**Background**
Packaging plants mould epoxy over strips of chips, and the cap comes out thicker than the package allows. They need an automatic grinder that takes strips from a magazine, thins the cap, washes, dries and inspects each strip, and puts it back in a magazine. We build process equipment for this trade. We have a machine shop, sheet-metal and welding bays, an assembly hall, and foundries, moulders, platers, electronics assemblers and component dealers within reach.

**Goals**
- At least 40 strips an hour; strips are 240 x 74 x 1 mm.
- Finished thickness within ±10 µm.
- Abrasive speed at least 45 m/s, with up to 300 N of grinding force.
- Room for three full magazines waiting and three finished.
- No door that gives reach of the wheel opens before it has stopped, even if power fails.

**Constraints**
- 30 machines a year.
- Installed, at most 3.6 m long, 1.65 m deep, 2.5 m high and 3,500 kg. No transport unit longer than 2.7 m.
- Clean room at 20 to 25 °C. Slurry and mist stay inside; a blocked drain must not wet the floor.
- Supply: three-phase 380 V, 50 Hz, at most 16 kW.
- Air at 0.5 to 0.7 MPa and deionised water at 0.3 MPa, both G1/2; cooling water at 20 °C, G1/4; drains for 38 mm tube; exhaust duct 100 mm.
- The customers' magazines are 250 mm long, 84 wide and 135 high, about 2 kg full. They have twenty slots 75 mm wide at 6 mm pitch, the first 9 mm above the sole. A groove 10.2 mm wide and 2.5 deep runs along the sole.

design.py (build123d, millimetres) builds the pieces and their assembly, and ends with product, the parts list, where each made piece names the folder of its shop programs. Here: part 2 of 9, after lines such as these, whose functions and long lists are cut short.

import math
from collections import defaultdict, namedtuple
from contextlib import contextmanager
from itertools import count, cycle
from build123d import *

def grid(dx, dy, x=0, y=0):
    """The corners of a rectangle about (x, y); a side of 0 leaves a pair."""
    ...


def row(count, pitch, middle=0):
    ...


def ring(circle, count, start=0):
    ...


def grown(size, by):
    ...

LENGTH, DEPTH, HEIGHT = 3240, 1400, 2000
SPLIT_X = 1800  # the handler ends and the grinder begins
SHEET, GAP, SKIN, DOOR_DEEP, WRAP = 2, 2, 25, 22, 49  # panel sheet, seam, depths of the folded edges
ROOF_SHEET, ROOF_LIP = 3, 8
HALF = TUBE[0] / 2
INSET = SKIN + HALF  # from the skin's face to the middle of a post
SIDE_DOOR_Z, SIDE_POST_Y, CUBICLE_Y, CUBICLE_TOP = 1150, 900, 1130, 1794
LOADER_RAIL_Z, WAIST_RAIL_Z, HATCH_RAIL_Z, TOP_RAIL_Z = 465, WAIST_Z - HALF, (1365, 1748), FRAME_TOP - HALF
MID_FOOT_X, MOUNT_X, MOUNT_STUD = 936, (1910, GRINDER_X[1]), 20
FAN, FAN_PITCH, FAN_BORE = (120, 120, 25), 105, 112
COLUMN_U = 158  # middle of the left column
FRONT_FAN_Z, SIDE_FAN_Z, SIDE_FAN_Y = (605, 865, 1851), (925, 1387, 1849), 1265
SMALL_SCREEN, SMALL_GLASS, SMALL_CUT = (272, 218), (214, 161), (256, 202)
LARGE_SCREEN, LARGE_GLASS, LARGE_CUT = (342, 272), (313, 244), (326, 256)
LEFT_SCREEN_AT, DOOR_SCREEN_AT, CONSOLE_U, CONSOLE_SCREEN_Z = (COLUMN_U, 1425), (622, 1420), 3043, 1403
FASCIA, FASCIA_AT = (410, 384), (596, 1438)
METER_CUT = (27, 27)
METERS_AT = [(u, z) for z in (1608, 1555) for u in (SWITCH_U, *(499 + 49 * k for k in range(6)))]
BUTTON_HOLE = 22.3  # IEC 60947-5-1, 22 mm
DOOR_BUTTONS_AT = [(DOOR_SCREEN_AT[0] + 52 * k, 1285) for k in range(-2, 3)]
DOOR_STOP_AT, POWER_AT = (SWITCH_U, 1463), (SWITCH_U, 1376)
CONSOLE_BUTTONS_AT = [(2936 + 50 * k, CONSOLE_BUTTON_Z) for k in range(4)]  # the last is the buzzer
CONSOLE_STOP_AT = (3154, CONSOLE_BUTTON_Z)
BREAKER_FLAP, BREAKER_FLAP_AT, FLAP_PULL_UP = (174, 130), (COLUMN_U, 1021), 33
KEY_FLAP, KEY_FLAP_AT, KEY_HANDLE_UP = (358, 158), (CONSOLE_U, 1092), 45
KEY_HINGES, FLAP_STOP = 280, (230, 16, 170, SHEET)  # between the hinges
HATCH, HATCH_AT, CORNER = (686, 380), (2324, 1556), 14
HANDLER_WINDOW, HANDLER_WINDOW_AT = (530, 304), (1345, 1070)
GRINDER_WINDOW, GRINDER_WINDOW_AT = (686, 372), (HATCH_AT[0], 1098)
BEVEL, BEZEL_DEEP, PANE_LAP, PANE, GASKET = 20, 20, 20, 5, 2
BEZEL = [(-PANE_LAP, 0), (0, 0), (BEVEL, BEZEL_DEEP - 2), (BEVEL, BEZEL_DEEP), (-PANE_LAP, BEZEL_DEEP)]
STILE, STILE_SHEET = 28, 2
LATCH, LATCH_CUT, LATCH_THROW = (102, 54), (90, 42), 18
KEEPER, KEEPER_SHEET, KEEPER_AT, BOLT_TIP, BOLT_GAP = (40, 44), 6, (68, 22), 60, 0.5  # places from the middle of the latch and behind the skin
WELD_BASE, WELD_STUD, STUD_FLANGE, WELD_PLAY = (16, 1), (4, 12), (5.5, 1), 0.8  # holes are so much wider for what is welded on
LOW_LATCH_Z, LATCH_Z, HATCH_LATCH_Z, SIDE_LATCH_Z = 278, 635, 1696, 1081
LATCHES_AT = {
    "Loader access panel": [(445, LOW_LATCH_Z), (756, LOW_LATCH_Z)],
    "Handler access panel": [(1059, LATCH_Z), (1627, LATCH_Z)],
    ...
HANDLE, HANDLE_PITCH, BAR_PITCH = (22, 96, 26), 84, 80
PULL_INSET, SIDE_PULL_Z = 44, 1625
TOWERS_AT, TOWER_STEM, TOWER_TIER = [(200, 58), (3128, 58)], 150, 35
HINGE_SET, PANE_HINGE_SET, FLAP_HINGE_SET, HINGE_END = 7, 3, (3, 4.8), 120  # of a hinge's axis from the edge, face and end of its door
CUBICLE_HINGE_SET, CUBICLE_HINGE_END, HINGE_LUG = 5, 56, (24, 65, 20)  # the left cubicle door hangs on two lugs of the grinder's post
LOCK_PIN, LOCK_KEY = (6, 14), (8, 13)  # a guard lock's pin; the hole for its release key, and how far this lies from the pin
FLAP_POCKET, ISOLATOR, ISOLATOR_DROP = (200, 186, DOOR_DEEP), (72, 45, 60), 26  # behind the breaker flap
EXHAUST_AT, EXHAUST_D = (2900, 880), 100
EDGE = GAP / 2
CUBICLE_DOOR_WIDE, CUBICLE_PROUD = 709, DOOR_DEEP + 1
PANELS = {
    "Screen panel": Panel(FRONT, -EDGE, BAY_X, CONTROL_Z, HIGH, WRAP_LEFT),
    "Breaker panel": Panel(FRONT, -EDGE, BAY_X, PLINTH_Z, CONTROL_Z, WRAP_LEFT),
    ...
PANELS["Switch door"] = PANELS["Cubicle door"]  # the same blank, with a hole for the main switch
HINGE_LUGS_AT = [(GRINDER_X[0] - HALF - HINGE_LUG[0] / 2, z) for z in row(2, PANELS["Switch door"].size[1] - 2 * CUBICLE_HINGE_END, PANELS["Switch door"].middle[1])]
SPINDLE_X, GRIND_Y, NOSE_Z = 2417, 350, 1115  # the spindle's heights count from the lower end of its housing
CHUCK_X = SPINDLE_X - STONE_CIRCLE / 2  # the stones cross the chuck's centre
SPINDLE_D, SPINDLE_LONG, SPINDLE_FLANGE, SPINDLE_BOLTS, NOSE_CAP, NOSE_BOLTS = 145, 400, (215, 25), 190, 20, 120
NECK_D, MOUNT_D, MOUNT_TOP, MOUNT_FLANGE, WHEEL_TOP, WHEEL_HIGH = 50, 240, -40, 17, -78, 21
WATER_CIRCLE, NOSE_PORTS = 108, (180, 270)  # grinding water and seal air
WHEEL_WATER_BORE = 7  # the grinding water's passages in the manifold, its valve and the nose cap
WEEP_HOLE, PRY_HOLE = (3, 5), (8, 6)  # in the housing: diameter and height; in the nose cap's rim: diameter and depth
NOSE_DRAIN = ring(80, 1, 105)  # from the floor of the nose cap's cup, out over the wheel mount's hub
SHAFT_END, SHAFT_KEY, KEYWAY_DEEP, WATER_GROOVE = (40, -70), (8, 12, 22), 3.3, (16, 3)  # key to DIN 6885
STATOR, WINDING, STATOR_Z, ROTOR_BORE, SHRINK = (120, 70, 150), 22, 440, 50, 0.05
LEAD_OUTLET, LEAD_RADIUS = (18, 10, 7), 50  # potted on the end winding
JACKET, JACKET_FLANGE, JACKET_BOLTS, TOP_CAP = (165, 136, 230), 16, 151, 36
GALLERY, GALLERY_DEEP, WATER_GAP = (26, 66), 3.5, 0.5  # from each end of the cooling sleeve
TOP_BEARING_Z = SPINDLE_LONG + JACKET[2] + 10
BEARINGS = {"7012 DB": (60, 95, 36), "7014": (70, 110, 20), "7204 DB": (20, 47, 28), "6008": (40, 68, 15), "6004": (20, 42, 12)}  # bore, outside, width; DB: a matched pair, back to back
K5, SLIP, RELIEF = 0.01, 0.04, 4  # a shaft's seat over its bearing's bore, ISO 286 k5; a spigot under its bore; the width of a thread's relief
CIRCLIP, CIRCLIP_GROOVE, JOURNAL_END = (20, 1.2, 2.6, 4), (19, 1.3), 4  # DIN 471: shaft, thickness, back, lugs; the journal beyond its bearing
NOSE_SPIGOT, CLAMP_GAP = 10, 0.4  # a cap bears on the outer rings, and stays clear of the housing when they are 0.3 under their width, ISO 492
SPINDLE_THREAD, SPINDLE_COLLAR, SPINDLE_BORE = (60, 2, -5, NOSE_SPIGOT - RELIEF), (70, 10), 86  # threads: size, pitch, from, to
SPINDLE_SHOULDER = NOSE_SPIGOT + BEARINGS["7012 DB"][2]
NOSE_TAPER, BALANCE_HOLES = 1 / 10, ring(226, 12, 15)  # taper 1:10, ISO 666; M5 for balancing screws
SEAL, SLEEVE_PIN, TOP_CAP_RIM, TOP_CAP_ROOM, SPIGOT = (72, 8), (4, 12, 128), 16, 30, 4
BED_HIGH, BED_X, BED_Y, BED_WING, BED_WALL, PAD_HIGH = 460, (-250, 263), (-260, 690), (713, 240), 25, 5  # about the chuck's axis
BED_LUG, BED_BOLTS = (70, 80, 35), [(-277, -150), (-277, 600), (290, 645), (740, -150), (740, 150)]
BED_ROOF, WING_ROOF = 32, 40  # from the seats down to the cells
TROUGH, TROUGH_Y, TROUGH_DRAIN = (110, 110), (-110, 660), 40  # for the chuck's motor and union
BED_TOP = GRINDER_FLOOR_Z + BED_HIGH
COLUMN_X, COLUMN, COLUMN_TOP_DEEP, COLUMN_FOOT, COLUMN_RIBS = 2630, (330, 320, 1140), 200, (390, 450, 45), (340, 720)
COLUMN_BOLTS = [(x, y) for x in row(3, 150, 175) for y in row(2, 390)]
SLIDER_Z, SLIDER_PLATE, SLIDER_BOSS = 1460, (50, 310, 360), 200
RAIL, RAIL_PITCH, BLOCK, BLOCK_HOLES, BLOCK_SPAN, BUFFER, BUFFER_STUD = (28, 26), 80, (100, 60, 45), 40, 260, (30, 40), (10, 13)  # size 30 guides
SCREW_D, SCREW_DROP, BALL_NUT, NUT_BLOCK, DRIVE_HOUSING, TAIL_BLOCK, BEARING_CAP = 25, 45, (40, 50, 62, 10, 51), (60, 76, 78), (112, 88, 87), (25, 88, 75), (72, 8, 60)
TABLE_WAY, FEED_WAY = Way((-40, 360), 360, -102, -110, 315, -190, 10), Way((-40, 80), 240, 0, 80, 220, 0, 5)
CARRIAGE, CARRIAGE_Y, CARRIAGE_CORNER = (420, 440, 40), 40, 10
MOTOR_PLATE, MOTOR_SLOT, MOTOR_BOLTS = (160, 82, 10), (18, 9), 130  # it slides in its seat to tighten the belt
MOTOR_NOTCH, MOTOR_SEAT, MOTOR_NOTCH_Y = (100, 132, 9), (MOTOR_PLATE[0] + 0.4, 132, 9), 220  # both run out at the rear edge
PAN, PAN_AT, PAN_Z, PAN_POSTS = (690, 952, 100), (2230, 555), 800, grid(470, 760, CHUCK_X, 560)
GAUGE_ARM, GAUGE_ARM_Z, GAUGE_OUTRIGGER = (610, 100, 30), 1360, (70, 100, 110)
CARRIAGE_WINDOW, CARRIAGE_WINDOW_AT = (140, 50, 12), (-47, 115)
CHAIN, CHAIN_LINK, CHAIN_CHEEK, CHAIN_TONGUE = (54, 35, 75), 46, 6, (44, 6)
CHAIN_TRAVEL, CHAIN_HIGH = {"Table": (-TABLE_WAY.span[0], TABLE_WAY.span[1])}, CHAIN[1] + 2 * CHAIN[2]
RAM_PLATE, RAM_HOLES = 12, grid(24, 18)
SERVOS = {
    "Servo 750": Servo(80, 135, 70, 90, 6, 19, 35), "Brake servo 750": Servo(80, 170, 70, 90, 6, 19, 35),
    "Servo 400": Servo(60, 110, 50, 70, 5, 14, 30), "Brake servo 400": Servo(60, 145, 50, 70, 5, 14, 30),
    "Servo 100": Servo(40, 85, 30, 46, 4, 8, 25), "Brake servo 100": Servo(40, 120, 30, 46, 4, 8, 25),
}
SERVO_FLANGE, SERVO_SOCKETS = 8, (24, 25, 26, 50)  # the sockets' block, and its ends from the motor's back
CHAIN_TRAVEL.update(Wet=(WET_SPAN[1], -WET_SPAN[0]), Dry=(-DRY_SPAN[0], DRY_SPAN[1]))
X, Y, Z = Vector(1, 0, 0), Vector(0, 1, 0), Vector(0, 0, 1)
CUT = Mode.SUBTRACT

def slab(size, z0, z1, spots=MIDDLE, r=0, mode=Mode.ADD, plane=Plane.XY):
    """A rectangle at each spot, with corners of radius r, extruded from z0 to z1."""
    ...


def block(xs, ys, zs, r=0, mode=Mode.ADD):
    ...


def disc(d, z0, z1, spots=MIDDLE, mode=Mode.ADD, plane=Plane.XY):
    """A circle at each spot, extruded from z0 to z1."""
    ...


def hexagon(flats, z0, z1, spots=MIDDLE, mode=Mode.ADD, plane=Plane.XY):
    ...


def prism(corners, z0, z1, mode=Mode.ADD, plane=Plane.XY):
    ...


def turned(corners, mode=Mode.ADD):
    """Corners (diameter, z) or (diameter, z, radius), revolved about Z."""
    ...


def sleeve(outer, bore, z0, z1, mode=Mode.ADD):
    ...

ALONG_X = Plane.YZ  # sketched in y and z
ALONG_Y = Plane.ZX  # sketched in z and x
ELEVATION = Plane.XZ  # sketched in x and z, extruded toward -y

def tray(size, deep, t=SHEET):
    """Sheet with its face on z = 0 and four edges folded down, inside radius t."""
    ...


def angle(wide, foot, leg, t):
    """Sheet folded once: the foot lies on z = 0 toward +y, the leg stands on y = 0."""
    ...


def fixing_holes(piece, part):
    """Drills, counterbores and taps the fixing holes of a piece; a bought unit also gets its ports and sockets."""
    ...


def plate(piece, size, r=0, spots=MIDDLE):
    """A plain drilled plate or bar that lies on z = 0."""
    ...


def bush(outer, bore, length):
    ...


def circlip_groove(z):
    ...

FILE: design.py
def make_damping_mount():
    with BuildPart() as part:
        turned([(0, 0), (106, 0), (106, 17), (136, 17), (136, 37, 14), (44, 39), (44, 42), (0, 42)])
        disc(MOUNT_STUD, 42, 140)
    return part.part


# ---------------------------------------------------------------- pieces: panels and doors
def fold(piece):
    tray(PANELS[piece].size, PANELS[piece].deep)
    return PANELS[piece]


def opening(size, spots, r=0):
    slab(size, -SHEET, 0, spots, r, CUT)


def round_opening(d, spots):
    disc(d, -SHEET, 0, spots, CUT)


def plain_panel(piece):
    with BuildPart() as part:
        panel = fold(piece)
        if piece in LATCHES_AT:
            opening(LATCH_CUT, panel.own(*LATCHES_AT[piece]))
        fixing_holes(piece, part)
    return part.part


def make_plinth_panel():
    return plain_panel("Plinth panel")


def make_handler_header():
    return plain_panel("Handler header")


def make_sill_panel():
    return plain_panel("Sill panel")


def make_loader_access_panel():
    return plain_panel("Loader access panel")


def make_pier_cover():
    return plain_panel("Pier cover")


def make_jamb_cover():
    return plain_panel("Jamb cover")


def make_handler_access_panel():
    return plain_panel("Handler access panel")


def make_grinder_header():
    return plain_panel("Grinder header")


def make_grinder_access_panel():
    return plain_panel("Grinder access panel")


def make_side_access_panel():
    return plain_panel("Side access panel")


def make_side_panel():
    return plain_panel("Side panel")


def make_fan_panel():
    with BuildPart() as part:
        panel = fold("Fan panel")
        round_opening(FAN_BORE, panel.own(*((SIDE_FAN_Y, z) for z in SIDE_FAN_Z)))
        fixing_holes("Fan panel", part)
    return part.part


def make_service_panel():
    return plain_panel("Service panel")


def make_joint_cover():
    with BuildPart() as part:
        panel = fold("Joint cover")
        opening(grown(HINGE_LUG[::2], GAP), panel.own(*((-x, z) for x, z in HINGE_LUGS_AT)), GAP)
        fixing_holes("Joint cover", part)
    return part.part


def make_rear_corner_panel():
    return plain_panel("Rear corner panel")


def make_screen_panel():
    with BuildPart() as part:
        panel = fold("Screen panel")
        opening(SMALL_CUT, panel.own(LEFT_SCREEN_AT))
        round_opening(FAN_BORE, panel.own((COLUMN_U, FRONT_FAN_Z[2])))
        fixing_holes("Screen panel", part)
    return part.part


def make_breaker_panel():
    with BuildPart() as part:
        panel = fold("Breaker panel")
        opening(grown(BREAKER_FLAP, GAP), panel.own(BREAKER_FLAP_AT), 1)
        round_opening(FAN_BORE, panel.own(*[(COLUMN_U, z) for z in FRONT_FAN_Z[:2]]))
        fixing_holes("Breaker panel", part)
    return part.part


def make_breaker_flap():
    with BuildPart() as part:
        slab(BREAKER_FLAP, -SHEET, 0, r=GAP)
        opening(LATCH_CUT, [(0, FLAP_PULL_UP)])
    return part.part


def make_flap_pocket():
    """It shuts the flap's opening off from the mains gear, and carries the handler's isolator."""
    with BuildPart() as part:
        tray(FLAP_POCKET, (FLAP_POCKET[2],) * 4)
        opening(ISOLATOR, [(0, ISOLATOR_DROP)])
    return part.part


def make_control_door():
    with BuildPart() as part:
        panel = fold("Control door")
        opening((FASCIA[0] - 40, FASCIA[1] - 10), panel.own(FASCIA_AT), 4)
        fixing_holes("Control door", part)
    return part.part


def make_fascia():
    def own(*spots):
        return [(u - FASCIA_AT[0], z - FASCIA_AT[1]) for u, z in spots]

    with BuildPart() as part:
        slab(FASCIA, -SHEET, 0, r=2)
        opening(SMALL_CUT, own(DOOR_SCREEN_AT))
        opening(METER_CUT, own(*METERS_AT))
        round_opening(BUTTON_HOLE, own(*DOOR_BUTTONS_AT, DOOR_STOP_AT, POWER_AT))
    return part.part


def clear_door(piece, hand):
    wide, high = PANELS[piece].size
    with BuildPart() as part:
        slab((wide, high), -PANE, 0)
        slab((16, 48), -PANE, 0, grid(0, high - 2 * HINGE_END, -hand * wide / 2), 3, CUT)  # room for the knuckles
        fixing_holes(piece, part)
    return part.part


def make_left_clear_door():
    return clear_door("Left clear door", 1)


def make_right_clear_door():
    return clear_door("Right clear door", -1)


def make_door_stile():
    return plate("Door stile", (STILE, PANELS["Left clear door"].size[1], STILE_SHEET), 1)


def make_window_door():
    with BuildPart() as part:
        panel = fold("Window door")
        opening(HANDLER_WINDOW, panel.own(HANDLER_WINDOW_AT), CORNER)
        fixing_holes("Window door", part)
    return part.part


def window_gasket(piece, window, clear):
    with BuildPart() as part:
        slab(grown(window, PANE_LAP), 0, GASKET, r=4)
        slab(clear, 0, GASKET, r=4, mode=CUT)
        fixing_holes(piece, part)
    return part.part


def make_handler_gasket():
    return window_gasket("Handler gasket", HANDLER_WINDOW, HANDLER_WINDOW)


def make_grinder_gasket():
    return window_gasket("Grinder gasket", GRINDER_WINDOW, grown(GRINDER_WINDOW, 2 - BEVEL))


def make_handler_pane():
    return plate("Handler pane", (*grown(HANDLER_WINDOW, PANE_LAP), PANE), 4)


def make_grinder_pane():
    return plate("Grinder pane", (*grown(GRINDER_WINDOW, PANE_LAP), PANE), 4)


def bezel(piece, length):
    """A bevelled strip, mitred at both ends; y = 0 is the edge of the panel's opening, which lies toward +y."""
    end = length / 2 + PANE_LAP
    with BuildPart() as part:
        prism(BEZEL, -end, end, plane=ALONG_X)
        prism([(-end, -PANE_LAP), (end, -PANE_LAP), (0, length / 2)], 0, BEZEL_DEEP, Mode.INTERSECT)
        fixing_holes(piece, part)
    return part.part


def make_long_bezel():
    return bezel("Long bezel", GRINDER_WINDOW[0])


def make_short_bezel():
    return bezel("Short bezel", GRINDER_WINDOW[1])


def make_grinder_front_panel():
    with BuildPart() as part:
        panel = fold("Grinder front panel")
        opening(grown(HATCH, GAP), panel.own(HATCH_AT), CORNER + GAP)
        opening(GRINDER_WINDOW, panel.own(GRINDER_WINDOW_AT))
    return part.part


def make_hatch():
    with BuildPart() as part:
        slab(HATCH, -SHEET, 0, r=CORNER)
        opening(LATCH_CUT, [(u - HATCH_AT[0], z - HATCH_AT[1]) for u, z in LATCHES_AT["Hatch"]])
    return part.part


def arched(size, r, u=0, v=0):
    """A rectangle with round upper corners."""
    low_left, high_left, low_right, high_right = grid(*size, u, v)
    return [low_left, low_right, (*high_right, r), (*high_left, r)]


def make_console_panel():
    with BuildPart() as part:
        panel = fold("Console panel")
        opening(LARGE_CUT, panel.own((CONSOLE_U, CONSOLE_SCREEN_Z)))
        round_opening(BUTTON_HOLE, panel.own(*CONSOLE_BUTTONS_AT, CONSOLE_STOP_AT))
        prism(arched(grown(KEY_FLAP, GAP), CORNER + GAP, *panel.own(KEY_FLAP_AT)[0]), -SHEET, 0, CUT)
    return part.part


def make_keyboard_flap():
    with BuildPart() as part:
        prism(arched(KEY_FLAP, CORNER), -SHEET, 0)
        fixing_holes("Keyboard flap", part)
    return part.part


def make_flap_stop():
    return bracket("Flap stop", FLAP_STOP)


def pull_door(piece, hand, pull_z=None, vents=False):
    with BuildPart() as part:
        panel = fold(piece)
        opening(LATCH_CUT[::-1], [(hand * (panel.size[0] / 2 - PULL_INSET), pull_z - panel.middle[1] if pull_z else 0)])
        if vents:  # the way out for the fans' air
            opening((80, 6), [(u, end * v) for u in row(3, 100) for v in row(6, 16, panel.size[1] / 2 - 200) for end in (-1, 1)])
        fixing_holes(piece, part)
    return part.part


def make_front_side_door():
    return pull_door("Front side door", 1, SIDE_PULL_Z)


def make_rear_side_door():
    return pull_door("Rear side door", -1, SIDE_PULL_Z)


def make_rear_door():
    return pull_door("Rear door", 1)


def make_end_door():
    return pull_door("End door", 1, vents=True)


def make_cubicle_door():
    return pull_door("Cubicle door", 1, vents=True)


def make_switch_door():
    return pull_door("Switch door", 1, vents=True)


def make_handler_roof():
    """Its origin is under the cabinet's front left corner."""
    with BuildPart() as part:
        prism([(0, INSET), (2 * SHEET, INSET), (2 * SHEET, SKIN + EDGE), (SPLIT_X - EDGE, SKIN + EDGE), (SPLIT_X - EDGE, DEPTH), (0, DEPTH)], 0, ROOF_SHEET)
        disc(16, 0, ROOF_SHEET, [TOWERS_AT[0]], CUT)
        fixing_holes("Handler roof", part)
    return part.part


def make_grinder_roof():
    wide = LENGTH - SPLIT_X
    with BuildPart() as part:
        prism([(EDGE, SKIN + EDGE), (wide - 2 * SHEET, SKIN + EDGE), (wide - 2 * SHEET, INSET), (wide + ROOF_LIP, INSET), (wide + ROOF_LIP, DEPTH), (EDGE, DEPTH)], 0, ROOF_SHEET)
        disc(16, 0, ROOF_SHEET, [(TOWERS_AT[1][0] - SPLIT_X, TOWERS_AT[1][1])], CUT)
        disc(EXHAUST_D + 2, 0, ROOF_SHEET, [(EXHAUST_AT[0] - SPLIT_X, EXHAUST_AT[1])], CUT)
        fixing_holes("Grinder roof", part)
    return part.part


# ---------------------------------------------------------------- pieces: bought cabinet hardware
def knuckle(d, length, pin):
    """The middle knuckle with its pin, or the two outer knuckles, along y."""
    if pin:
        disc(d, -length / 5, length / 5, plane=ALONG_Y)
        disc(d / 2, -length / 2, length / 2, plane=ALONG_Y)
    else:
        disc(d, -length / 2, length / 2, plane=ALONG_Y)
        slab((d + 4, 0.4 * length + 0.2), -d, d, mode=CUT)
        disc(d / 2 + 0.1, -length / 2, length / 2, mode=CUT, plane=ALONG_Y)


def make_door_hinge_arm():
    reach = HALF - EDGE - HINGE_SET
    with BuildPart() as part:
        prism([(0, -0.9), (reach, -0.9), (reach, -55), (reach + 3, -55), (reach + 3, 2), (0, 2)], -10, 10, plane=ELEVATION)
        knuckle(8, 50, True)
    return part.part


def make_door_hinge_leaf():
    with BuildPart() as part:
        block((-2, 16), (-25, 25), (3, HINGE_SET - SHEET))
        knuckle(8, 50, False)
    return part.part


def make_pane_hinge_arm():
    foot = PANE_HINGE_SET - SKIN
    with BuildPart() as part:
        prism([(-2, 0), (-2, foot), (14, foot), (14, foot + 3), (1, foot + 3), (1, 0)], -8, 8, plane=ELEVATION)
        knuckle(6, 40, True)
    return part.part


def make_pane_hinge_leaf():
    with BuildPart() as part:
        block((1.5, 24), (-20, 20), (PANE_HINGE_SET - PANE - 4, PANE_HINGE_SET - PANE))
        knuckle(6, 40, False)
        fixing_holes("Pane hinge leaf", part)
    return part.part


def make_flap_hinge_arm():
    seat = FLAP_HINGE_SET[1] - SHEET
    with BuildPart() as part:
        prism([(1, 0), (-1, 0), (-1, -7), (-9, -7), (-9, seat), (-24, seat), (-24, seat - 2), (-11, seat - 2), (-11, -9), (1, -9)], -8, 8, plane=ELEVATION)
        knuckle(5.2, 40, True)
    return part.part


def make_flap_hinge_leaf():
    with BuildPart() as part:
        block((0, 14), (-20, 20), (1.4, FLAP_HINGE_SET[1] - SHEET))
        knuckle(5.2, 40, False)
    return part.part


def make_barrel_hinge_pin():
    with BuildPart() as part:
        block((-4, 4), (-9, 9), (-5, -2))
        knuckle(9.6, 46, True)
    return part.part


def make_barrel_hinge_socket():
    with BuildPart() as part:
        block((3, 5), (-23, 23), (0, 14))
        knuckle(9.6, 46, False)
    return part.part


def barbs(size, deep, wide):
    """Spring arms on the upper and lower side of a body that snaps into a panel's cut-out."""
    for side in (-1, 1):
        edge = size[1] / 2
        slab((wide + 2, 2), 2 - deep, -SHEET + 1, [(0, side * (edge - 1))], mode=CUT)
        prism([(side * v, w) for v, w in ((edge - 1.1, 1 - deep), (edge - 0.1, 1 - deep), (edge - 0.1, -SHEET - 4), (edge + 0.5, -SHEET), (edge - 1.1, -SHEET))], -wide / 2, wide / 2, plane=ALONG_X)


def flush_cup(part):
    slab(LATCH, 0, 3, r=3)
    chamfer(part.edges().group_by(Axis.Z)[-1], 1.5)
    slab(grown(LATCH_CUT, -0.1), -19, 0)
    barbs(LATCH_CUT, 19, 40)


def make_latch_housing():
    with BuildPart() as part:
        flush_cup(part)
        slab((66, 22), -12, 3, mode=CUT)
        prism([(-LATCH_CUT[0] / 2, -SHEET), (-LATCH_CUT[0] / 2, -19), (3 - LATCH_CUT[0] / 2, -19)], -LATCH[1] / 2, LATCH[1] / 2, CUT, ELEVATION)  # lead-in
        block((-LATCH_THROW - 1, 21), (-8.1, 8.1), (-19, -12), mode=CUT)
    return part.part


def make_latch_slide():
    with BuildPart() as part:
        block((LATCH_THROW - 33, 33), (-10.9, 10.9), (-11.9, 2.5))
        bolt = -KEEPER_AT[1] - KEEPER_SHEET - BOLT_GAP
        prism([(0, -11), (0, -19.1), (-8, -19.1), (-8, bolt - 5), (BOLT_TIP, bolt - 5), (BOLT_TIP, bolt - 2), (BOLT_TIP - 4, bolt), (28, bolt), (28, -19.1), (20, -19.1), (20, -11)], -8, 8, plane=ELEVATION)
    return part.part


def keeper(piece, drop):
    with BuildPart() as part:
        angle(*KEEPER, drop + 12, KEEPER_SHEET)
        fixing_holes(piece, part)
    return part.part


def make_long_keeper():
    return keeper("Long keeper", WAIST_RAIL_Z - HALF - LATCH_Z)


def make_short_keeper():
    return keeper("Short keeper", SIDE_DOOR_Z - HALF - SIDE_LATCH_Z)


def make_hatch_keeper():
    return keeper("Hatch keeper", HATCH_RAIL_Z[1] - HALF - HATCH_LATCH_Z)


def make_weld_bush():
    with BuildPart() as part:
        disc(8, 0, SKIN - SHEET)
        disc(WELD_BASE[0], 0, WELD_BASE[1])
        fixing_holes("Weld bush", part)
    return part.part


def make_panel_pin():
    with BuildPart() as part:
        turned([(0, 0), (WELD_BASE[0], 0), WELD_BASE, (8, WELD_BASE[1]), (8, SKIN + 7), (5, SKIN + 10), (0, SKIN + 10)])
    return part.part


def make_flush_pull():
    with BuildPart() as part:
        flush_cup(part)
        slab((74, 26), -16, 3, r=3, mode=CUT)
    return part.part


def make_door_handle():
    wide, long, high = HANDLE
    with BuildPart() as part:
        prism([(-long / 2, 0), (long / 2, 0), (long / 2, high, 6), (-long / 2, high, 6)], -wide / 2, wide / 2, plane=ALONG_X)
        slab((long - 24, 2 * high - 12), -wide / 2, wide / 2, r=4, mode=CUT, plane=ALONG_X)
        fixing_holes("Door handle", part)
    return part.part


def make_bar_handle():
    with BuildPart() as part:
        disc(7, 0, 24, grid(BAR_PITCH, 0))
        disc(8, -BAR_PITCH / 2 - 5, BAR_PITCH / 2 + 5, [(0, 24)], plane=ALONG_X)
        fixing_holes("Bar handle", part)
    return part.part


def door_switch(piece, high, locking=True):
    """A locking one takes the door's pin; its spring-loaded bolt is inside."""
    with BuildPart() as part:
        slab((70, 16), 0, 12, r=2)
        slab((36, 16), 12, high, r=2)
        if locking:
            slab((WELD_BASE[0] + 2, 16), high - 2, high, mode=CUT)
            disc(LOCK_PIN[0] + 3, high - LOCK_PIN[1] - 2, high, mode=CUT)
            prism([(u + LOCK_KEY[1], v) for u, v in ring(6, 3)], high - 5, high, CUT)  # for the release key
        fixing_holes(piece, part)
    return part.part


def make_guard_lock():
    return door_switch("Guard lock", SKIN - SHEET)


def make_lock_pin():
    d, long = LOCK_PIN
    with BuildPart() as part:
        turned([(0, 0), (WELD_BASE[0], 0), WELD_BASE, (d, WELD_BASE[1]), (d, long - 8), (d - 2, long - 8), (d - 2, long - 4), (d, long - 4), (d, long - 3), (d - 3, long), (0, long)])
    return part.part


def make_door_switch():
    return door_switch("Door switch", SKIN - SHEET, locking=False)


def make_clear_door_switch():
    return door_switch("Clear door switch", SKIN - PANE)


def make_cubicle_switch():
    return door_switch("Cubicle switch", SKIN + CUBICLE_PROUD - SHEET)


def make_fan():
    with BuildPart() as part:
        slab(FAN, 0, FAN[2], r=6)
        sleeve(FAN_BORE + 2, 44, 0, FAN[2], CUT)
        for turn in (0, 90):
            slab((FAN[0] - 2, 5), FAN[2] - 3, FAN[2], plane=Plane.XY.rotated((0, 0, turn)))
        for k in range(7):
            prism([(-13, 3), (-11, 3), (13, 19), (11, 19)], 15, 53, plane=ALONG_X.rotated((0, 0, 360 * k / 7)))
        fixing_holes("Fan", part)
    return part.part


def make_fan_guard():
    with BuildPart() as part:
        for turn in (45, -45):
            slab((FAN_PITCH * math.sqrt(2), 3), 0, 2, plane=Plane.XY.rotated((0, 0, turn)))
        disc(10, 0, 2, grid(FAN_PITCH, FAN_PITCH))
        disc(30, 1, 4)
        for d in row(5, 17, 80):
            sleeve(d + 2.5, d - 2.5, 1.5, 4)
        fixing_holes("Fan guard", part)
    return part.part


def screen(piece, size, glass, cut, deep):
    with BuildPart() as part:
        slab(size, 0, 7, r=8)
        chamfer(part.edges().group_by(Axis.Z)[-1], 2)
        slab(glass, 4, 7, mode=CUT)
        slab(grown(cut, -0.1), -20, 0)
        slab((220, 170), -deep, -20)
        barbs(cut, 20, 160)
        fixing_holes(piece, part)
    return part.part


def make_touch_panel():
    return screen("Touch panel", SMALL_SCREEN, SMALL_GLASS, SMALL_CUT, 22)


def make_touch_panel_glass():
    return plate("Touch panel glass", (*SMALL_GLASS, 2))


def make_monitor():
    return screen("Monitor", LARGE_SCREEN, LARGE_GLASS, LARGE_CUT, 55)


def make_monitor_glass():
    return plate("Monitor glass", (*LARGE_GLASS, 2))


def make_keyboard():
    with BuildPart() as part:
        slab((290, 96), 0, 7, r=5)
        slab((16, 15), 7, 11, [(u, v) for u in row(13, 19) for v in row(5, 18)])
        fixing_holes("Keyboard", part)
    return part.part


def make_pressure_meter():
    with BuildPart() as part:
        slab((31, 31), 0, 8, r=1.5)
        slab((25, 15), 7.5, 8, [(0, 4)], mode=CUT)
        slab((6, 4), 8, 8.6, [(u, -10) for u in row(3, 9)])
        slab(grown(METER_CUT, -0.1), -24, 0)
        barbs(METER_CUT, 20, 14)
        disc(9, -34, -24)
    return part.part


def operator(head):
    """A 22 mm panel device: its head, the threaded neck and the contact block."""
    with BuildPart() as part:
        turned([(0, -45), (19, -45), (19, -16), (22, -16), (22, 0), *head])
    return part.part


def make_push_button():
    return operator([(28, 0), (28, 9), (24, 10), (24, 15, 2), (0, 15)])


def make_buzzer():
    return operator([(26, 0), (26, 4, 2), (12, 4), (12, 3), (0, 3)])


def make_stop_button():
    return operator([(29, 0), (29, 10), (20, 10), (20, 17), (38, 17), (38, 28, 5), (0, 30)])


def make_stop_guard():
    with BuildPart() as part:
        turned([(BUTTON_HOLE, 0), (56, 0), (60, 30), (54, 30), (51, 2), (BUTTON_HOLE, 2)])
    return part.part


def make_button_shroud():
    with BuildPart() as part:
        slab((46, 60), 0, 20, r=5)
        slab((38, 50), 2, 20, r=3, mode=CUT)
        disc(6, -16, 16, [(28, 20)], plane=ALONG_X)
        disc(BUTTON_HOLE, 0, 2, mode=CUT)
    return part.part


def make_tower_stem():
    with BuildPart() as part:
        turned([(0, 0), (62, 0), (62, 8), (34, 8), (26, 14), (26, 56), (22, 58), (26, 60), (26, 77), (18, 77), (18, 103), (26, 103), (26, 122), (41, 130), (41, TOWER_STEM), (0, TOWER_STEM)])
        disc(34, -15, 15, [(0, 36)], plane=ALONG_X)  # the folding joint
        disc(12, -18, 18, [(0, 36)], plane=ALONG_X)
        disc(30, TOWER_STEM - 13, TOWER_STEM, mode=CUT)
        fixing_holes("Tower stem", part)
    return part.part


def make_tower_lamp():
    with BuildPart() as part:
        for z in row(3, TOWER_TIER, TOWER_TIER):
            turned([(0, z), (40, z), (42, z + 1), (42, z + TOWER_TIER - 1), (40, z + TOWER_TIER), (0, z + TOWER_TIER)])
        disc(30, -10, 0)
    return part.part


# ---------------------------------------------------------------- pieces: bought drive parts
def make_servo_case(kind):
    size = SERVOS[kind]
    with BuildPart() as part:
        slab((size.flange,) * 2, -SERVO_FLANGE, 0, r=2)
        with BuildSketch(Plane.XY.offset(-SERVO_FLANGE)):
            RegularPolygon(size.flange / 2 - 1, 8, major_radius=False, rotation=22.5)
        extrude(amount=SERVO_FLANGE + 22 - size.long)
        disc(size.flange - 6, -size.long, 22 - size.long)  # encoder
        slab(SERVO_SOCKETS, *(end - size.long for end in SERVO_SOCKETS[2:]), [(size.flange / 2, 0)], 2)
        disc(size.pilot - SLIP, 0, 3)
        disc(size.shaft + 0.1, -30, 3, mode=CUT)
        fixing_holes(kind + " case", part)
    return part.part


def make_servo_shaft(kind):
    with BuildPart() as part:
        disc(SERVOS[kind].shaft, -29.9, SERVOS[kind].out)
    return part.part


def make_bearing_ring(size, inner):
    bore, outside, wide = BEARINGS[size]
    race = bore + 0.32 * (outside - bore)
    side, play = (bore, 0) if inner else (outside, 0.05)
    low, high, land, balls = wide / 3 - play, 2 * wide / 3 + play, race + 2 * play, race + 2 + 2 * play
    with BuildPart() as part:  # the row of balls is a bead on the inner ring
        turned([(side, 0), (land, 0), (land, low), (balls, low), (balls, high), (land, high), (land, wide), (side, wide)])
    return part.part


def make_lock_nut(d, outside, high):
    with BuildPart() as part:
        sleeve(outside, d, 0, high)
        slab((outside / 10,) * 2, 0, high, ring(outside, 4), mode=CUT)
    return part.part


def make_coupling(outside, long, first, second):
    with BuildPart() as part:
        turned([(first, 0), (outside, 0), (outside, long), (second, long), (second, long / 2), (first, long / 2)] if first != second else [(first, 0), (outside, 0), (outside, long), (first, long)])
        sleeve(outside, outside - 4, 0.35 * long, 0.65 * long, CUT)
        for z in (0, 0.7 * long):  # each hub is slit, with its screw across the slit
            block((0, outside / 2), (-0.75, 0.75), (z, z + 0.3 * long), mode=CUT)
            disc(outside / 10, -1, 1, [(z + 0.15 * long, 0.37 * outside)], plane=ALONG_Y)
    return part.part


def make_ram_body(piece, size):
    long = size.short + size.stroke
    with BuildPart() as part:
        slab(size, 0, long, r=3)
        disc(10.1, 14, long, [(0, 0), *grid(size.rods, 0)], CUT)
        slab((4, 6), 0, long, grid(size.rods - 8, size.thick), mode=CUT)  # grooves for the reed switches
        fixing_holes(piece, part)
    return part.part


def make_ram_rod(piece, size):
    """Its origin is the face of its plate."""
    with BuildPart() as part:
        slab(grown(size, -1), 2 - RAM_PLATE, 0, r=3)
        disc(10, 14 - RAM_PLATE - size.short - size.stroke, 2 - RAM_PLATE, [(0, 0), *grid(size.rods, 0)])
        fixing_holes(piece, part)
    return part.part


def rail_section(play):
    a, top = RAIL[0] / 2 + play, RAIL[1] + play
    half = [(a, 0), (a, 10), (a - 3, 13), (a - 3, 16), (a, 19), (a, top - 2), (a - 2, top)]
    return half + [(-y, z) for y, z in reversed(half)]


def rail_length(way):
    return way.span[1] - way.span[0] + BLOCK_SPAN + BLOCK[0]


def make_rail(piece, way):
    with BuildPart() as part:
        prism(rail_section(0), -rail_length(way) / 2, rail_length(way) / 2, plane=ALONG_X)
        fixing_holes(piece, part)
    return part.part


def grease_nipple(plane):
    """DIN 71412 A, M6."""
    hexagon(7, 0, 3, plane=plane)
    disc(4, 3, 6, plane=plane)
    disc(6.5, 6, 9, plane=plane)


def make_guide_block():
    with BuildPart() as part:
        slab((BLOCK[0] - 28, BLOCK[1]), 6, BLOCK[2])
        slab((BLOCK[0], BLOCK[1] - 2), 6, BLOCK[2] - 2)  # end caps with wipers
        grease_nipple(Plane((BLOCK[0] / 2 - 7, BLOCK[1] / 2 - 1, 34), z_dir=Y))
        prism(rail_section(0.05), -BLOCK[0] / 2, BLOCK[0] / 2, CUT, ALONG_X)
        fixing_holes("Guide block", part)
    return part.part


def make_ball_screw(way):
    """Along z, from the shoulder that bears on the fixed bearings."""
    tail = way.tail - way.housing
    face = tail - BEARINGS["6004"][2]
    with BuildPart() as part:
        turned([(0, face - JOURNAL_END), (19, face - JOURNAL_END), (20, face - JOURNAL_END + 1), (20, tail), (SCREW_D, tail), (SCREW_D, 0), (20, 0), (20, 42), (15, 42), (15, 72), (0, 72)])
        circlip_groove(face - CIRCLIP_GROOVE[1])
    return part.part


def make_ball_nut(piece):
    d, long, flange, thick, _ = BALL_NUT
    with BuildPart() as part:
        turned([(SCREW_D + 0.1, -long), (d - SLIP, -long), (d - SLIP, 0), (flange, 0), (flange, thick), (SCREW_D + 0.1, thick)])
        grease_nipple(Plane((BALL_NUT[4] / 2, 0, thick)))
        fixing_holes(piece, part)
    return part.part


def make_hose_fitting():
    with BuildPart() as part:
        hexagon(13, 0, 6)
        turned([(0, -7), (10, -7), (10, 0), (12, 0), (12, 15), (9, 15), (9, 17), (12, 17), (12, 19), (0, 19)])
        disc(5, -7, 19, mode=CUT)
    return part.part


def make_elbow_fitting():
    with BuildPart() as part:
        hexagon(13, 0, 5)
        turned([(0, -7), (10, -7), (10, 5), (15, 5), (15, 23, 2), (0, 23)])
        disc(14, 0, 18, [(0, 13)], plane=ALONG_X)
        disc(7, -7, 17, mode=CUT)
        disc(6.5, 0, 18, [(0, 13)], CUT, ALONG_X)
    return part.part


def make_bulkhead(piece, high):
    """It screws into a floor; the hose from the building's cooling water comes from below."""
    with BuildPart() as part:
        disc(20, -25, 0)
        hexagon(27, 0, 10)
        slab((22, 22), 10, high, r=5)
        disc(6, -25, high, mode=CUT)
        disc(13.2, -25, -13, mode=CUT)  # G1/4, ISO 228
        fixing_holes(piece, part)
    return part.part


def chain_runs(title):
    """The straight lengths from the bend to the moving end and to the fixed end."""
    return [travel / 2 + CHAIN_LINK for travel in CHAIN_TRAVEL[title]]


def chain_foot():
    """The plate of an end link, and its raised tongue for the tie; the links begin at x = 0."""
    inner, (reach, top) = CHAIN[0] / 2 - CHAIN_CHEEK - 1, CHAIN_TONGUE
    block((-30, 0), (-inner, inner), (0, 3))
    block((-reach - 12, -24), (-5, 5), (3, top))

def make_chain(title):
    """From its fixed end along x, and up round the bend. The outer bars that the moving end passes are left off"""
    (wide, high, radius), (upper, lower) = CHAIN, chain_runs(title)
    long, out, inside = lower + math.pi * radius + upper, radius + high / 2, radius - high / 2
    count = round(long / CHAIN_LINK)

    def along(s):
        turn = min(max(s - lower, 0) / radius, math.pi)
        return Pos(min(s, lower), 0, out) * Rot(0, -math.degrees(turn), 0) * Pos(max(s - long + upper, 0), 0, -radius)

    with BuildPart() as part:
        band = [(0, 0), (lower + out, 0, out - 1), (lower + out, 2 * out, out - 1), (lower - upper, 2 * out), (lower - upper, 2 * out - high), (lower + inside, 2 * out - high, inside - 1), (lower + inside, high, inside - 1), (0, high)]
        for side in row(2, wide - CHAIN_CHEEK):
            prism(band, side - CHAIN_CHEEK / 2, side + CHAIN_CHEEK / 2, plane=ELEVATION)
        links, swept = row(count, long / count, long / 2), min(CHAIN_TRAVEL[title][0] + 10, upper + 1.1 * radius)
        with Locations(*[along(s) * Pos(0, 0, w) for s in links for w in row(2, high - 5) if w > 0 or s < long - swept]):
            Box(14, wide - CHAIN_CHEEK, 2.5)
        with Locations(*[along(s) * Pos(0, v) * Rot(90, 0, 0) for s in row(count - 1, long / count, long / 2) for v in row(2, wide)]):
            Cylinder(12, 2, mode=CUT)  # the links' pivots
        block((-2, 8), (-wide / 2 + 1, wide / 2 - 1), (0, 3))
        chain_foot()
        fixing_holes(title + " chain", part)
    return part.part


def make_chain_end():
    inner = CHAIN[0] / 2 - CHAIN_CHEEK - 1
    with BuildPart() as part:
        chain_foot()
        for side in (-1, 1):
            block((-30, 10), (side * (inner - 2), side * inner), (0, CHAIN[1] - 8))
        fixing_holes("Chain end", part)
    return part.part


# ---------------------------------------------------------------- pieces: bed, column and slides
def make_bed():
    """Its origin is on the floor frame, under the chuck's axis."""
    (x0, x1), (y0, y1), (x2, wing), wall, top = BED_X, BED_Y, BED_WING, BED_WALL, BED_HIGH - PAD_HIGH
    lane, cell = TROUGH[0] / 2, (y1 - y0 - wall) / 3
    rails_y, column = sum(TABLE_WAY.span) / 2, COLUMN_X - CHUCK_X + COLUMN_BOLTS[2][0]
    with BuildPart() as part:
        prism([(x0, y0, 20), (x1, y0, 10), (x1, -wing, 8), (x2, -wing, 20), (x2, wing, 20), (x1, wing, 30), (x1, y1, 20), (x0, y1, 20)], 0, top)
        slab(BED_LUG, 0, BED_LUG[2], BED_BOLTS, 8)
        slab((44, rail_length(TABLE_WAY) + 70), top, BED_HIGH, grid(TABLE_WAY.gauge, 0, 0, rails_y), 5)
        slab((COLUMN_FOOT[0] - 10, COLUMN_FOOT[1]), top, BED_HIGH, [(column, 0)], 15)
        disc(28, top, BED_HIGH, [(x - CHUCK_X, y - GRIND_Y) for x, y in PAN_POSTS])
        cells_y = row(3, cell, (y0 + y1) / 2)
        for left, right, roof in ((x0 + wall, -lane - wall, BED_ROOF), (-lane, lane, TROUGH[1] + wall), (lane + wall, x1 - wall, SCREW_DROP + 30)):
            slab((right - left, cell - wall), 0, BED_HIGH - roof, [((left + right) / 2, y) for y in cells_y], 10, CUT)
        block((-lane, lane), (y0 + wall, TROUGH_Y[0] - wall), (0, BED_HIGH - SCREW_DROP - 30), 20, CUT)
        slab((60, cell - wall), 0, BED_HIGH - BED_ROOF, [(x1 - wall - 30, y) for y in cells_y], 10, CUT)
        wing_cells = grid((x2 - x1) / 2, wing - wall / 2, (x1 + x2 - wall) / 2)
        slab(((x2 - x1) / 2 - wall, wing - 1.5 * wall), 0, BED_HIGH - WING_ROOF, wing_cells, 10, CUT)
        crossing = [((x1 + x2 - wall) / 2, 0)]  # the wing's ribs meet in a cored ring
        disc(110, 0, top, crossing)
        disc(70, 0, BED_HIGH - 30, crossing, CUT)
        disc(150, x0, x2, [(y, 170) for y in cells_y], CUT, ALONG_X)  # core holes, which also take the lifting bars
        disc(120, -wing, wing, [(170, x) for x, _ in wing_cells[::2]], CUT, ALONG_Y)
        block((-lane, lane), TROUGH_Y, (BED_HIGH - TROUGH[1], BED_HIGH), 20, CUT)
        disc(TROUGH_DRAIN, 0, BED_HIGH - TROUGH[1], [(0, y) for y in cells_y[1:]], CUT)  # a leak falls through to the drip tray
        block((-lane - 5, 50 - TABLE_WAY.offset), (TABLE_WAY.tail - 45, TROUGH_Y[1] + 5), (BED_HIGH - SCREW_DROP, BED_HIGH), 12, CUT)
        fixing_holes("Bed", part)
    return part.part


def make_column():
    """Its origin is on the bed, in the plane of the rails' seats."""
    (deep, wide, high), wall, foot = COLUMN, BED_WALL, COLUMN_FOOT[2]
    slider, rails = SLIDER_Z - BED_TOP, SLIDER_Z - BED_TOP + sum(FEED_WAY.span) / 2
    with BuildPart() as part:
        prism([(PAD_HIGH, foot), (deep, foot), (deep, 400), (COLUMN_TOP_DEEP, high, 20), (PAD_HIGH, high)], -wide / 2, wide / 2, plane=ELEVATION)
        slab(COLUMN_FOOT, 0, foot, [(COLUMN_BOLTS[2][0], 0)], 20)
        slab((44, rail_length(FEED_WAY) + 70), 0, PAD_HIGH, grid(FEED_WAY.gauge, 0, 0, rails), 5, plane=ALONG_X)
        slab((GAUGE_ARM[1] + 10, 120), wide / 2, wide / 2 + PAD_HIGH, [(GAUGE_ARM_Z - BED_TOP, 75)], 8, plane=ALONG_Y)
        front, thick_front, recess = 40, SCREW_DROP + 28, slider + FEED_WAY.tail - 45
        prism([(front, 0), (deep - wall, 0), (deep - wall, 398), (COLUMN_TOP_DEEP - wall + 4, high - wall, 20), (thick_front, high - wall, 20), (thick_front, recess - 30), (front, recess - 130)], wall - wide / 2, wide / 2 - wall, CUT, ELEVATION)
        for side in (-1, 1):
            block((front, thick_front + 20), (side * 78, side * (wide / 2 - wall)), (0, high - wall), mode=CUT)
        for z, back in zip(COLUMN_RIBS, (deep - 10, 260)):  # cross ribs with core holes
            block((front - 10, back), (10 - wide / 2, wide / 2 - 10), (z, z + 18))
            disc(130, z, z + 18, [(165, 0)], CUT)
        slab((160, 200), 150, deep, [(0, z) for z in (190, 540, 920)], 40, CUT, ALONG_X)
        disc(50, -wide / 2, wide / 2, [(high - 110, 130)], CUT, ALONG_Y)  # for the lifting bar
        prism([(0, recess - 130), (SCREW_DROP, recess), (SCREW_DROP, high), (0, high)], -52, 52, CUT, ELEVATION)  # for the screw; its slope sheds water
        fixing_holes("Column", part)
    return part.part


def make_slider():
    """Its origin is on the spindle's axis, level with the middle of the guide blocks."""
    (thick, wide, high), back = SLIDER_PLATE, COLUMN_X - BLOCK[2] - SPINDLE_X
    seat = NOSE_Z + SPINDLE_LONG - SPINDLE_FLANGE[1] - SLIDER_Z
    with BuildPart() as part:
        slab((wide, high), back - thick, back, r=8, plane=ALONG_X)
        turned([(0, seat - SLIDER_BOSS), (180, seat - SLIDER_BOSS), (180, seat - 50), (SPINDLE_FLANGE[0], seat - 32), (SPINDLE_FLANGE[0], seat), (0, seat)])
        block((0, back - thick), (-85, 85), (seat - SLIDER_BOSS, seat))
        slab((120, SLIDER_BOSS - 65), 92, back, [(0, seat - SLIDER_BOSS / 2 - 8)], 20, CUT, ALONG_X)  # cored from behind
        disc(SPINDLE_D, seat - SLIDER_BOSS, seat, mode=CUT)
        fixing_holes("Slider", part)
    return part.part


def make_carriage():
    """Its origin is on the chuck's axis, in its upper face."""
    with BuildPart() as part:
        slab(CARRIAGE, -CARRIAGE[2], 0, [(0, CARRIAGE_Y)], CARRIAGE_CORNER)
        disc(56, -CARRIAGE[2], 0, mode=CUT)
        slab(CARRIAGE_WINDOW, -CARRIAGE[2], 0, [CARRIAGE_WINDOW_AT], CARRIAGE_WINDOW[2], CUT)  # for the chuck's cables and hose
        for size, deep in ((MOTOR_NOTCH, CARRIAGE[2]), (MOTOR_SEAT, MOTOR_PLATE[2])):
            slab(size, -deep, 0, [(0, MOTOR_NOTCH_Y)], size[2], CUT)
        fixing_holes("Carriage", part)
    return part.part


def make_motor_plate():
    """Its origin is on the motor's flange."""
    with BuildPart() as part:
        slab(MOTOR_PLATE, 0, MOTOR_PLATE[2], r=CARRIAGE_CORNER)
        disc(SERVOS["Servo 750"].pilot, 0, MOTOR_PLATE[2], mode=CUT)
        with BuildSketch():
            with Locations(*grid(MOTOR_BOLTS, 0, 0, 1.5)):  # 6 to slacken, 3 to tighten
                SlotOverall(*MOTOR_SLOT, rotation=90)
        extrude(amount=MOTOR_PLATE[2], mode=CUT)
        fixing_holes("Motor plate", part)
    return part.part


def make_nut_block():
    """Like the housing, cap and tail block, it has the screw's axis for z; its y points to the slide."""
    long, wide, high = NUT_BLOCK
    with BuildPart() as part:
        slab((wide, high), -long, 0, [(0, BLOCK[2] - high / 2)])
        disc(BALL_NUT[0], -long, 0, mode=CUT)
        fixing_holes("Nut block", part)
    return part.part


def make_drive_housing():
    (long, wide, high), (_, seat, ring_wide), pilot = DRIVE_HOUSING, BEARINGS["7204 DB"], SERVOS["Servo 750"].pilot
    with BuildPart() as part:
        slab((wide, high), 0, long, [(0, high / 2 - SCREW_DROP)])
        turned([(0, 0), (seat, 0), (seat, ring_wide), (40, ring_wide), (40, 42), (48, 42), (48, long - 4), (pilot, long - 4), (pilot, long), (0, long)], CUT)
        slab((52, 32), 0, high - SCREW_DROP, [(75, 0)], 9, CUT, ALONG_Y)  # to reach the coupling
        fixing_holes("Drive housing", part)
    return part.part


def make_bearing_cap():
    with BuildPart() as part:
        sleeve(BEARING_CAP[0], 36, CLAMP_GAP, BEARING_CAP[1])
        sleeve(BEARINGS["7204 DB"][1] - 1, 36, 0, CLAMP_GAP)  # this land clamps the outer rings
        fixing_holes("Bearing cap", part)
    return part.part


def make_tail_block():
    long, wide, high = TAIL_BLOCK
    with BuildPart() as part:
        slab((wide, high), -long, 0, [(0, high / 2 - SCREW_DROP)], 2)
        disc(BEARINGS["6004"][1], -long, 0, mode=CUT)
        fixing_holes("Tail block", part)
    return part.part


def make_buffer():
    with BuildPart() as part:
        disc(BUFFER[0], 0, BUFFER[1])
        disc(BUFFER_STUD[0], -BUFFER_STUD[1], 0)
    return part.part


# ---------------------------------------------------------------- pieces: wheel spindle
def make_spindle_housing():
    (flange, thick), seat, d, top, spigot = SPINDLE_FLANGE, BEARINGS["7012 DB"][1], SPINDLE_D - SLIP, SPINDLE_LONG, JACKET[1] - SLIP
    with BuildPart() as part:
        turned([(seat, 1), (seat + 1, 0), (d - 2, 0), (d, 1), (d, top - thick), (flange, top - thick), (flange, top), (spigot, top), (spigot, top + SPIGOT - 1), (spigot - 1, top + SPIGOT),
                (SPINDLE_BORE, top + SPIGOT), (SPINDLE_BORE, SPINDLE_SHOULDER), (seat, SPINDLE_SHOULDER)])
        disc(WEEP_HOLE[0], -SPINDLE_D / 2, 0, [(WEEP_HOLE[1], 0)], CUT, ALONG_Y)
        fixing_holes("Spindle housing", part)
    return part.part


def make_spindle_seal():
    """Its lip points down to the slurry, and lets the seal air out."""
    (outer, wide), lip = (SEAL[0] + 0.3, SEAL[1]), NECK_D - 0.4
    with BuildPart() as part:
        turned([(outer, 0), (outer, wide - 1), (outer - 1, wide), (NECK_D + 2, wide), (NECK_D + 2, 4.5), (lip, 2), (NECK_D + 2, 0.8), (NECK_D + 7, 0.8), (NECK_D + 6, wide - 2), (outer - 5, wide - 2), (outer - 4, 0)])
    return part.part


def make_nose_cap():
    spigot = BEARINGS["7012 DB"][1] - SLIP
    with BuildPart() as part:
        turned([(SEAL[0], 1 - NOSE_CAP), (SEAL[0] + 1, -NOSE_CAP), (SPINDLE_D - 3, -NOSE_CAP), (SPINDLE_D - 1, 1 - NOSE_CAP), (SPINDLE_D - 1, -CLAMP_GAP), (spigot, -CLAMP_GAP),
                (spigot, NOSE_SPIGOT - 1), (spigot - 1, NOSE_SPIGOT), (84, NOSE_SPIGOT), (84, -7), (NECK_D + 1, -7), (NECK_D + 1, SEAL[1] - NOSE_CAP), (SEAL[0], SEAL[1] - NOSE_CAP)])
        disc(3, NECK_D / 2, SPINDLE_D / 2, [(0, -NOSE_CAP / 2)], CUT, ALONG_X.rotated((0, 0, NOSE_PORTS[1])))
        disc(WHEEL_WATER_BORE, -NOSE_CAP, 3 - NOSE_CAP / 2, ring(WATER_CIRCLE, 1, NOSE_PORTS[0]), CUT)
        disc(WEEP_HOLE[0], -NOSE_CAP, 0, NOSE_DRAIN, CUT)
        disc(WEEP_HOLE[0] + 1, -SPINDLE_D / 2, 0, [(WEEP_HOLE[1], 0)], CUT, ALONG_Y)  # in line with the housing's hole, which vents the cup
        disc(PRY_HOLE[0], SPINDLE_D / 2 - PRY_HOLE[1], SPINDLE_D / 2, [(0, -NOSE_CAP / 2)], CUT, ALONG_X)
        fixing_holes("Nose cap", part)
    return part.part


def taper(z):
    """A corner (diameter, z) of the cone that carries the wheel mount."""
    return SHAFT_END[0] + (z - MOUNT_TOP) * NOSE_TAPER, z


def make_spindle_shaft():
    """Lock nut and nose bearings come off over the nose, and the rotor stays on."""
    (end, tip), (collar, collar_high), (nut, _, first, last) = SHAFT_END, SPINDLE_COLLAR, SPINDLE_THREAD
    seat, top_seat, rotor, top = BEARINGS["7012 DB"][0] + K5, BEARINGS["6008"][0] + K5, ROTOR_BORE + SHRINK, TOP_BEARING_Z + BEARINGS["6008"][2]
    with BuildPart() as part:
        turned([(0, tip), (taper(tip)[0] - 2, tip), taper(tip + 1), taper(MOUNT_TOP + 2), (NECK_D, MOUNT_TOP + 2), (NECK_D, first), (nut - 3, first), (nut, first + 1.5), (nut, last), (nut - 3, last),
                (nut - 3, NOSE_SPIGOT), (seat, NOSE_SPIGOT), (seat, SPINDLE_SHOULDER), (collar, SPINDLE_SHOULDER), (collar, SPINDLE_SHOULDER + collar_high), (nut - 4, SPINDLE_SHOULDER + collar_high + 7), (nut - 4, STATOR_Z),
                (rotor, STATOR_Z), (rotor, STATOR_Z + STATOR[2]), (47, STATOR_Z + STATOR[2] + 4), (47, TOP_BEARING_Z), (top_seat, TOP_BEARING_Z), (top_seat, top), (38, top + 2), (0, top + 2)])
        slab(SHAFT_KEY[1:], end / 2 - 5, end / 2, [(0, (tip + MOUNT_TOP) / 2)], 5.9, CUT, ALONG_X)
        fixing_holes("Spindle shaft", part)
    return part.part


def make_shaft_key():
    with BuildPart() as part:
        slab(SHAFT_KEY[1:], 0, SHAFT_KEY[0], r=5.9)
    return part.part


def make_spindle_rotor():
    return bush(STATOR[1] - 0.8, ROTOR_BORE, STATOR[2])


def make_spindle_stator():
    outside, bore, long = STATOR
    with BuildPart() as part:
        sleeve(outside, bore, 0, long)
        turned([(bore + 6, -WINDING, 6), (outside - 6, -WINDING, 6), (outside - 6, long + WINDING, 6), (bore + 6, long + WINDING, 6)])
        slab(LEAD_OUTLET, long + WINDING / 2, long + WINDING + LEAD_OUTLET[2], [(LEAD_RADIUS, -LEAD_OUTLET[1] / 2)])
    return part.part


def make_cooling_sleeve():
    d, long, seat = JACKET[1] - SLIP, JACKET[2] - 2 * SPIGOT, STATOR[0] - SHRINK
    (start, end), root, land = GALLERY, d - 2 * GALLERY_DEEP, d - 2 * WATER_GAP
    with BuildPart() as part:
        turned([(seat, 0), (d - 1, 0), (d, 1), (d, long), (seat + 2, long), (seat, long - 3)])
        turned([(d, start), (root, start), (root, end), (land, end), (land, long - end), (root, long - end), (root, long - start), (d, long - start)], CUT)  # the water passes a narrow gap between two galleries
        for z in row(2, long - 24, long / 2):
            sleeve(d, JACKET[1] - 4.8, z - 2, z + 2, CUT)
        fixing_holes("Cooling sleeve", part)
    return part.part


def make_o_ring(circle, cord):
    with BuildPart() as part:
        Torus(circle / 2, cord / 2)
    return part.part


def make_motor_jacket():
    outside, bore, long = JACKET
    with BuildPart() as part:
        turned([(bore, 0), (SPINDLE_FLANGE[0], 0), (SPINDLE_FLANGE[0], JACKET_FLANGE), (outside, JACKET_FLANGE, 1), (outside, long), (bore + 2, long), (bore, long - 2)])
        fixing_holes("Motor jacket", part)
    return part.part


def make_top_cap():
    seat, spigot = BEARINGS["6008"][1], JACKET[1] - SLIP
    with BuildPart() as part:
        turned([(seat, 1 - SPIGOT), (seat + 1, -SPIGOT), (spigot - 1, -SPIGOT), (spigot, 1 - SPIGOT), (spigot, 0), (JACKET[0], 0), (JACKET[0], TOP_CAP_RIM), (84, TOP_CAP_RIM), (80, TOP_CAP), (0, TOP_CAP),
                (0, TOP_CAP_ROOM), (54, TOP_CAP_ROOM), (54, TOP_CAP_ROOM - 2), (seat, TOP_CAP_ROOM - 2)])
        fixing_holes("Top cap", part)
    return part.part


def make_spindle_socket():
    with BuildPart() as part:
        turned([(0, -12), (20, -12), (20, 0), (27, 0), (27, 42, 6), (0, 42)])
        disc(23, 0, 30, [(0, 27)], plane=ALONG_X)
        disc(20, 18, 30, [(0, 27)], CUT, ALONG_X)
        disc(16, 18, 28, [(0, 27)], plane=ALONG_X)
        disc(17, -12, 16, mode=CUT)
    return part.part
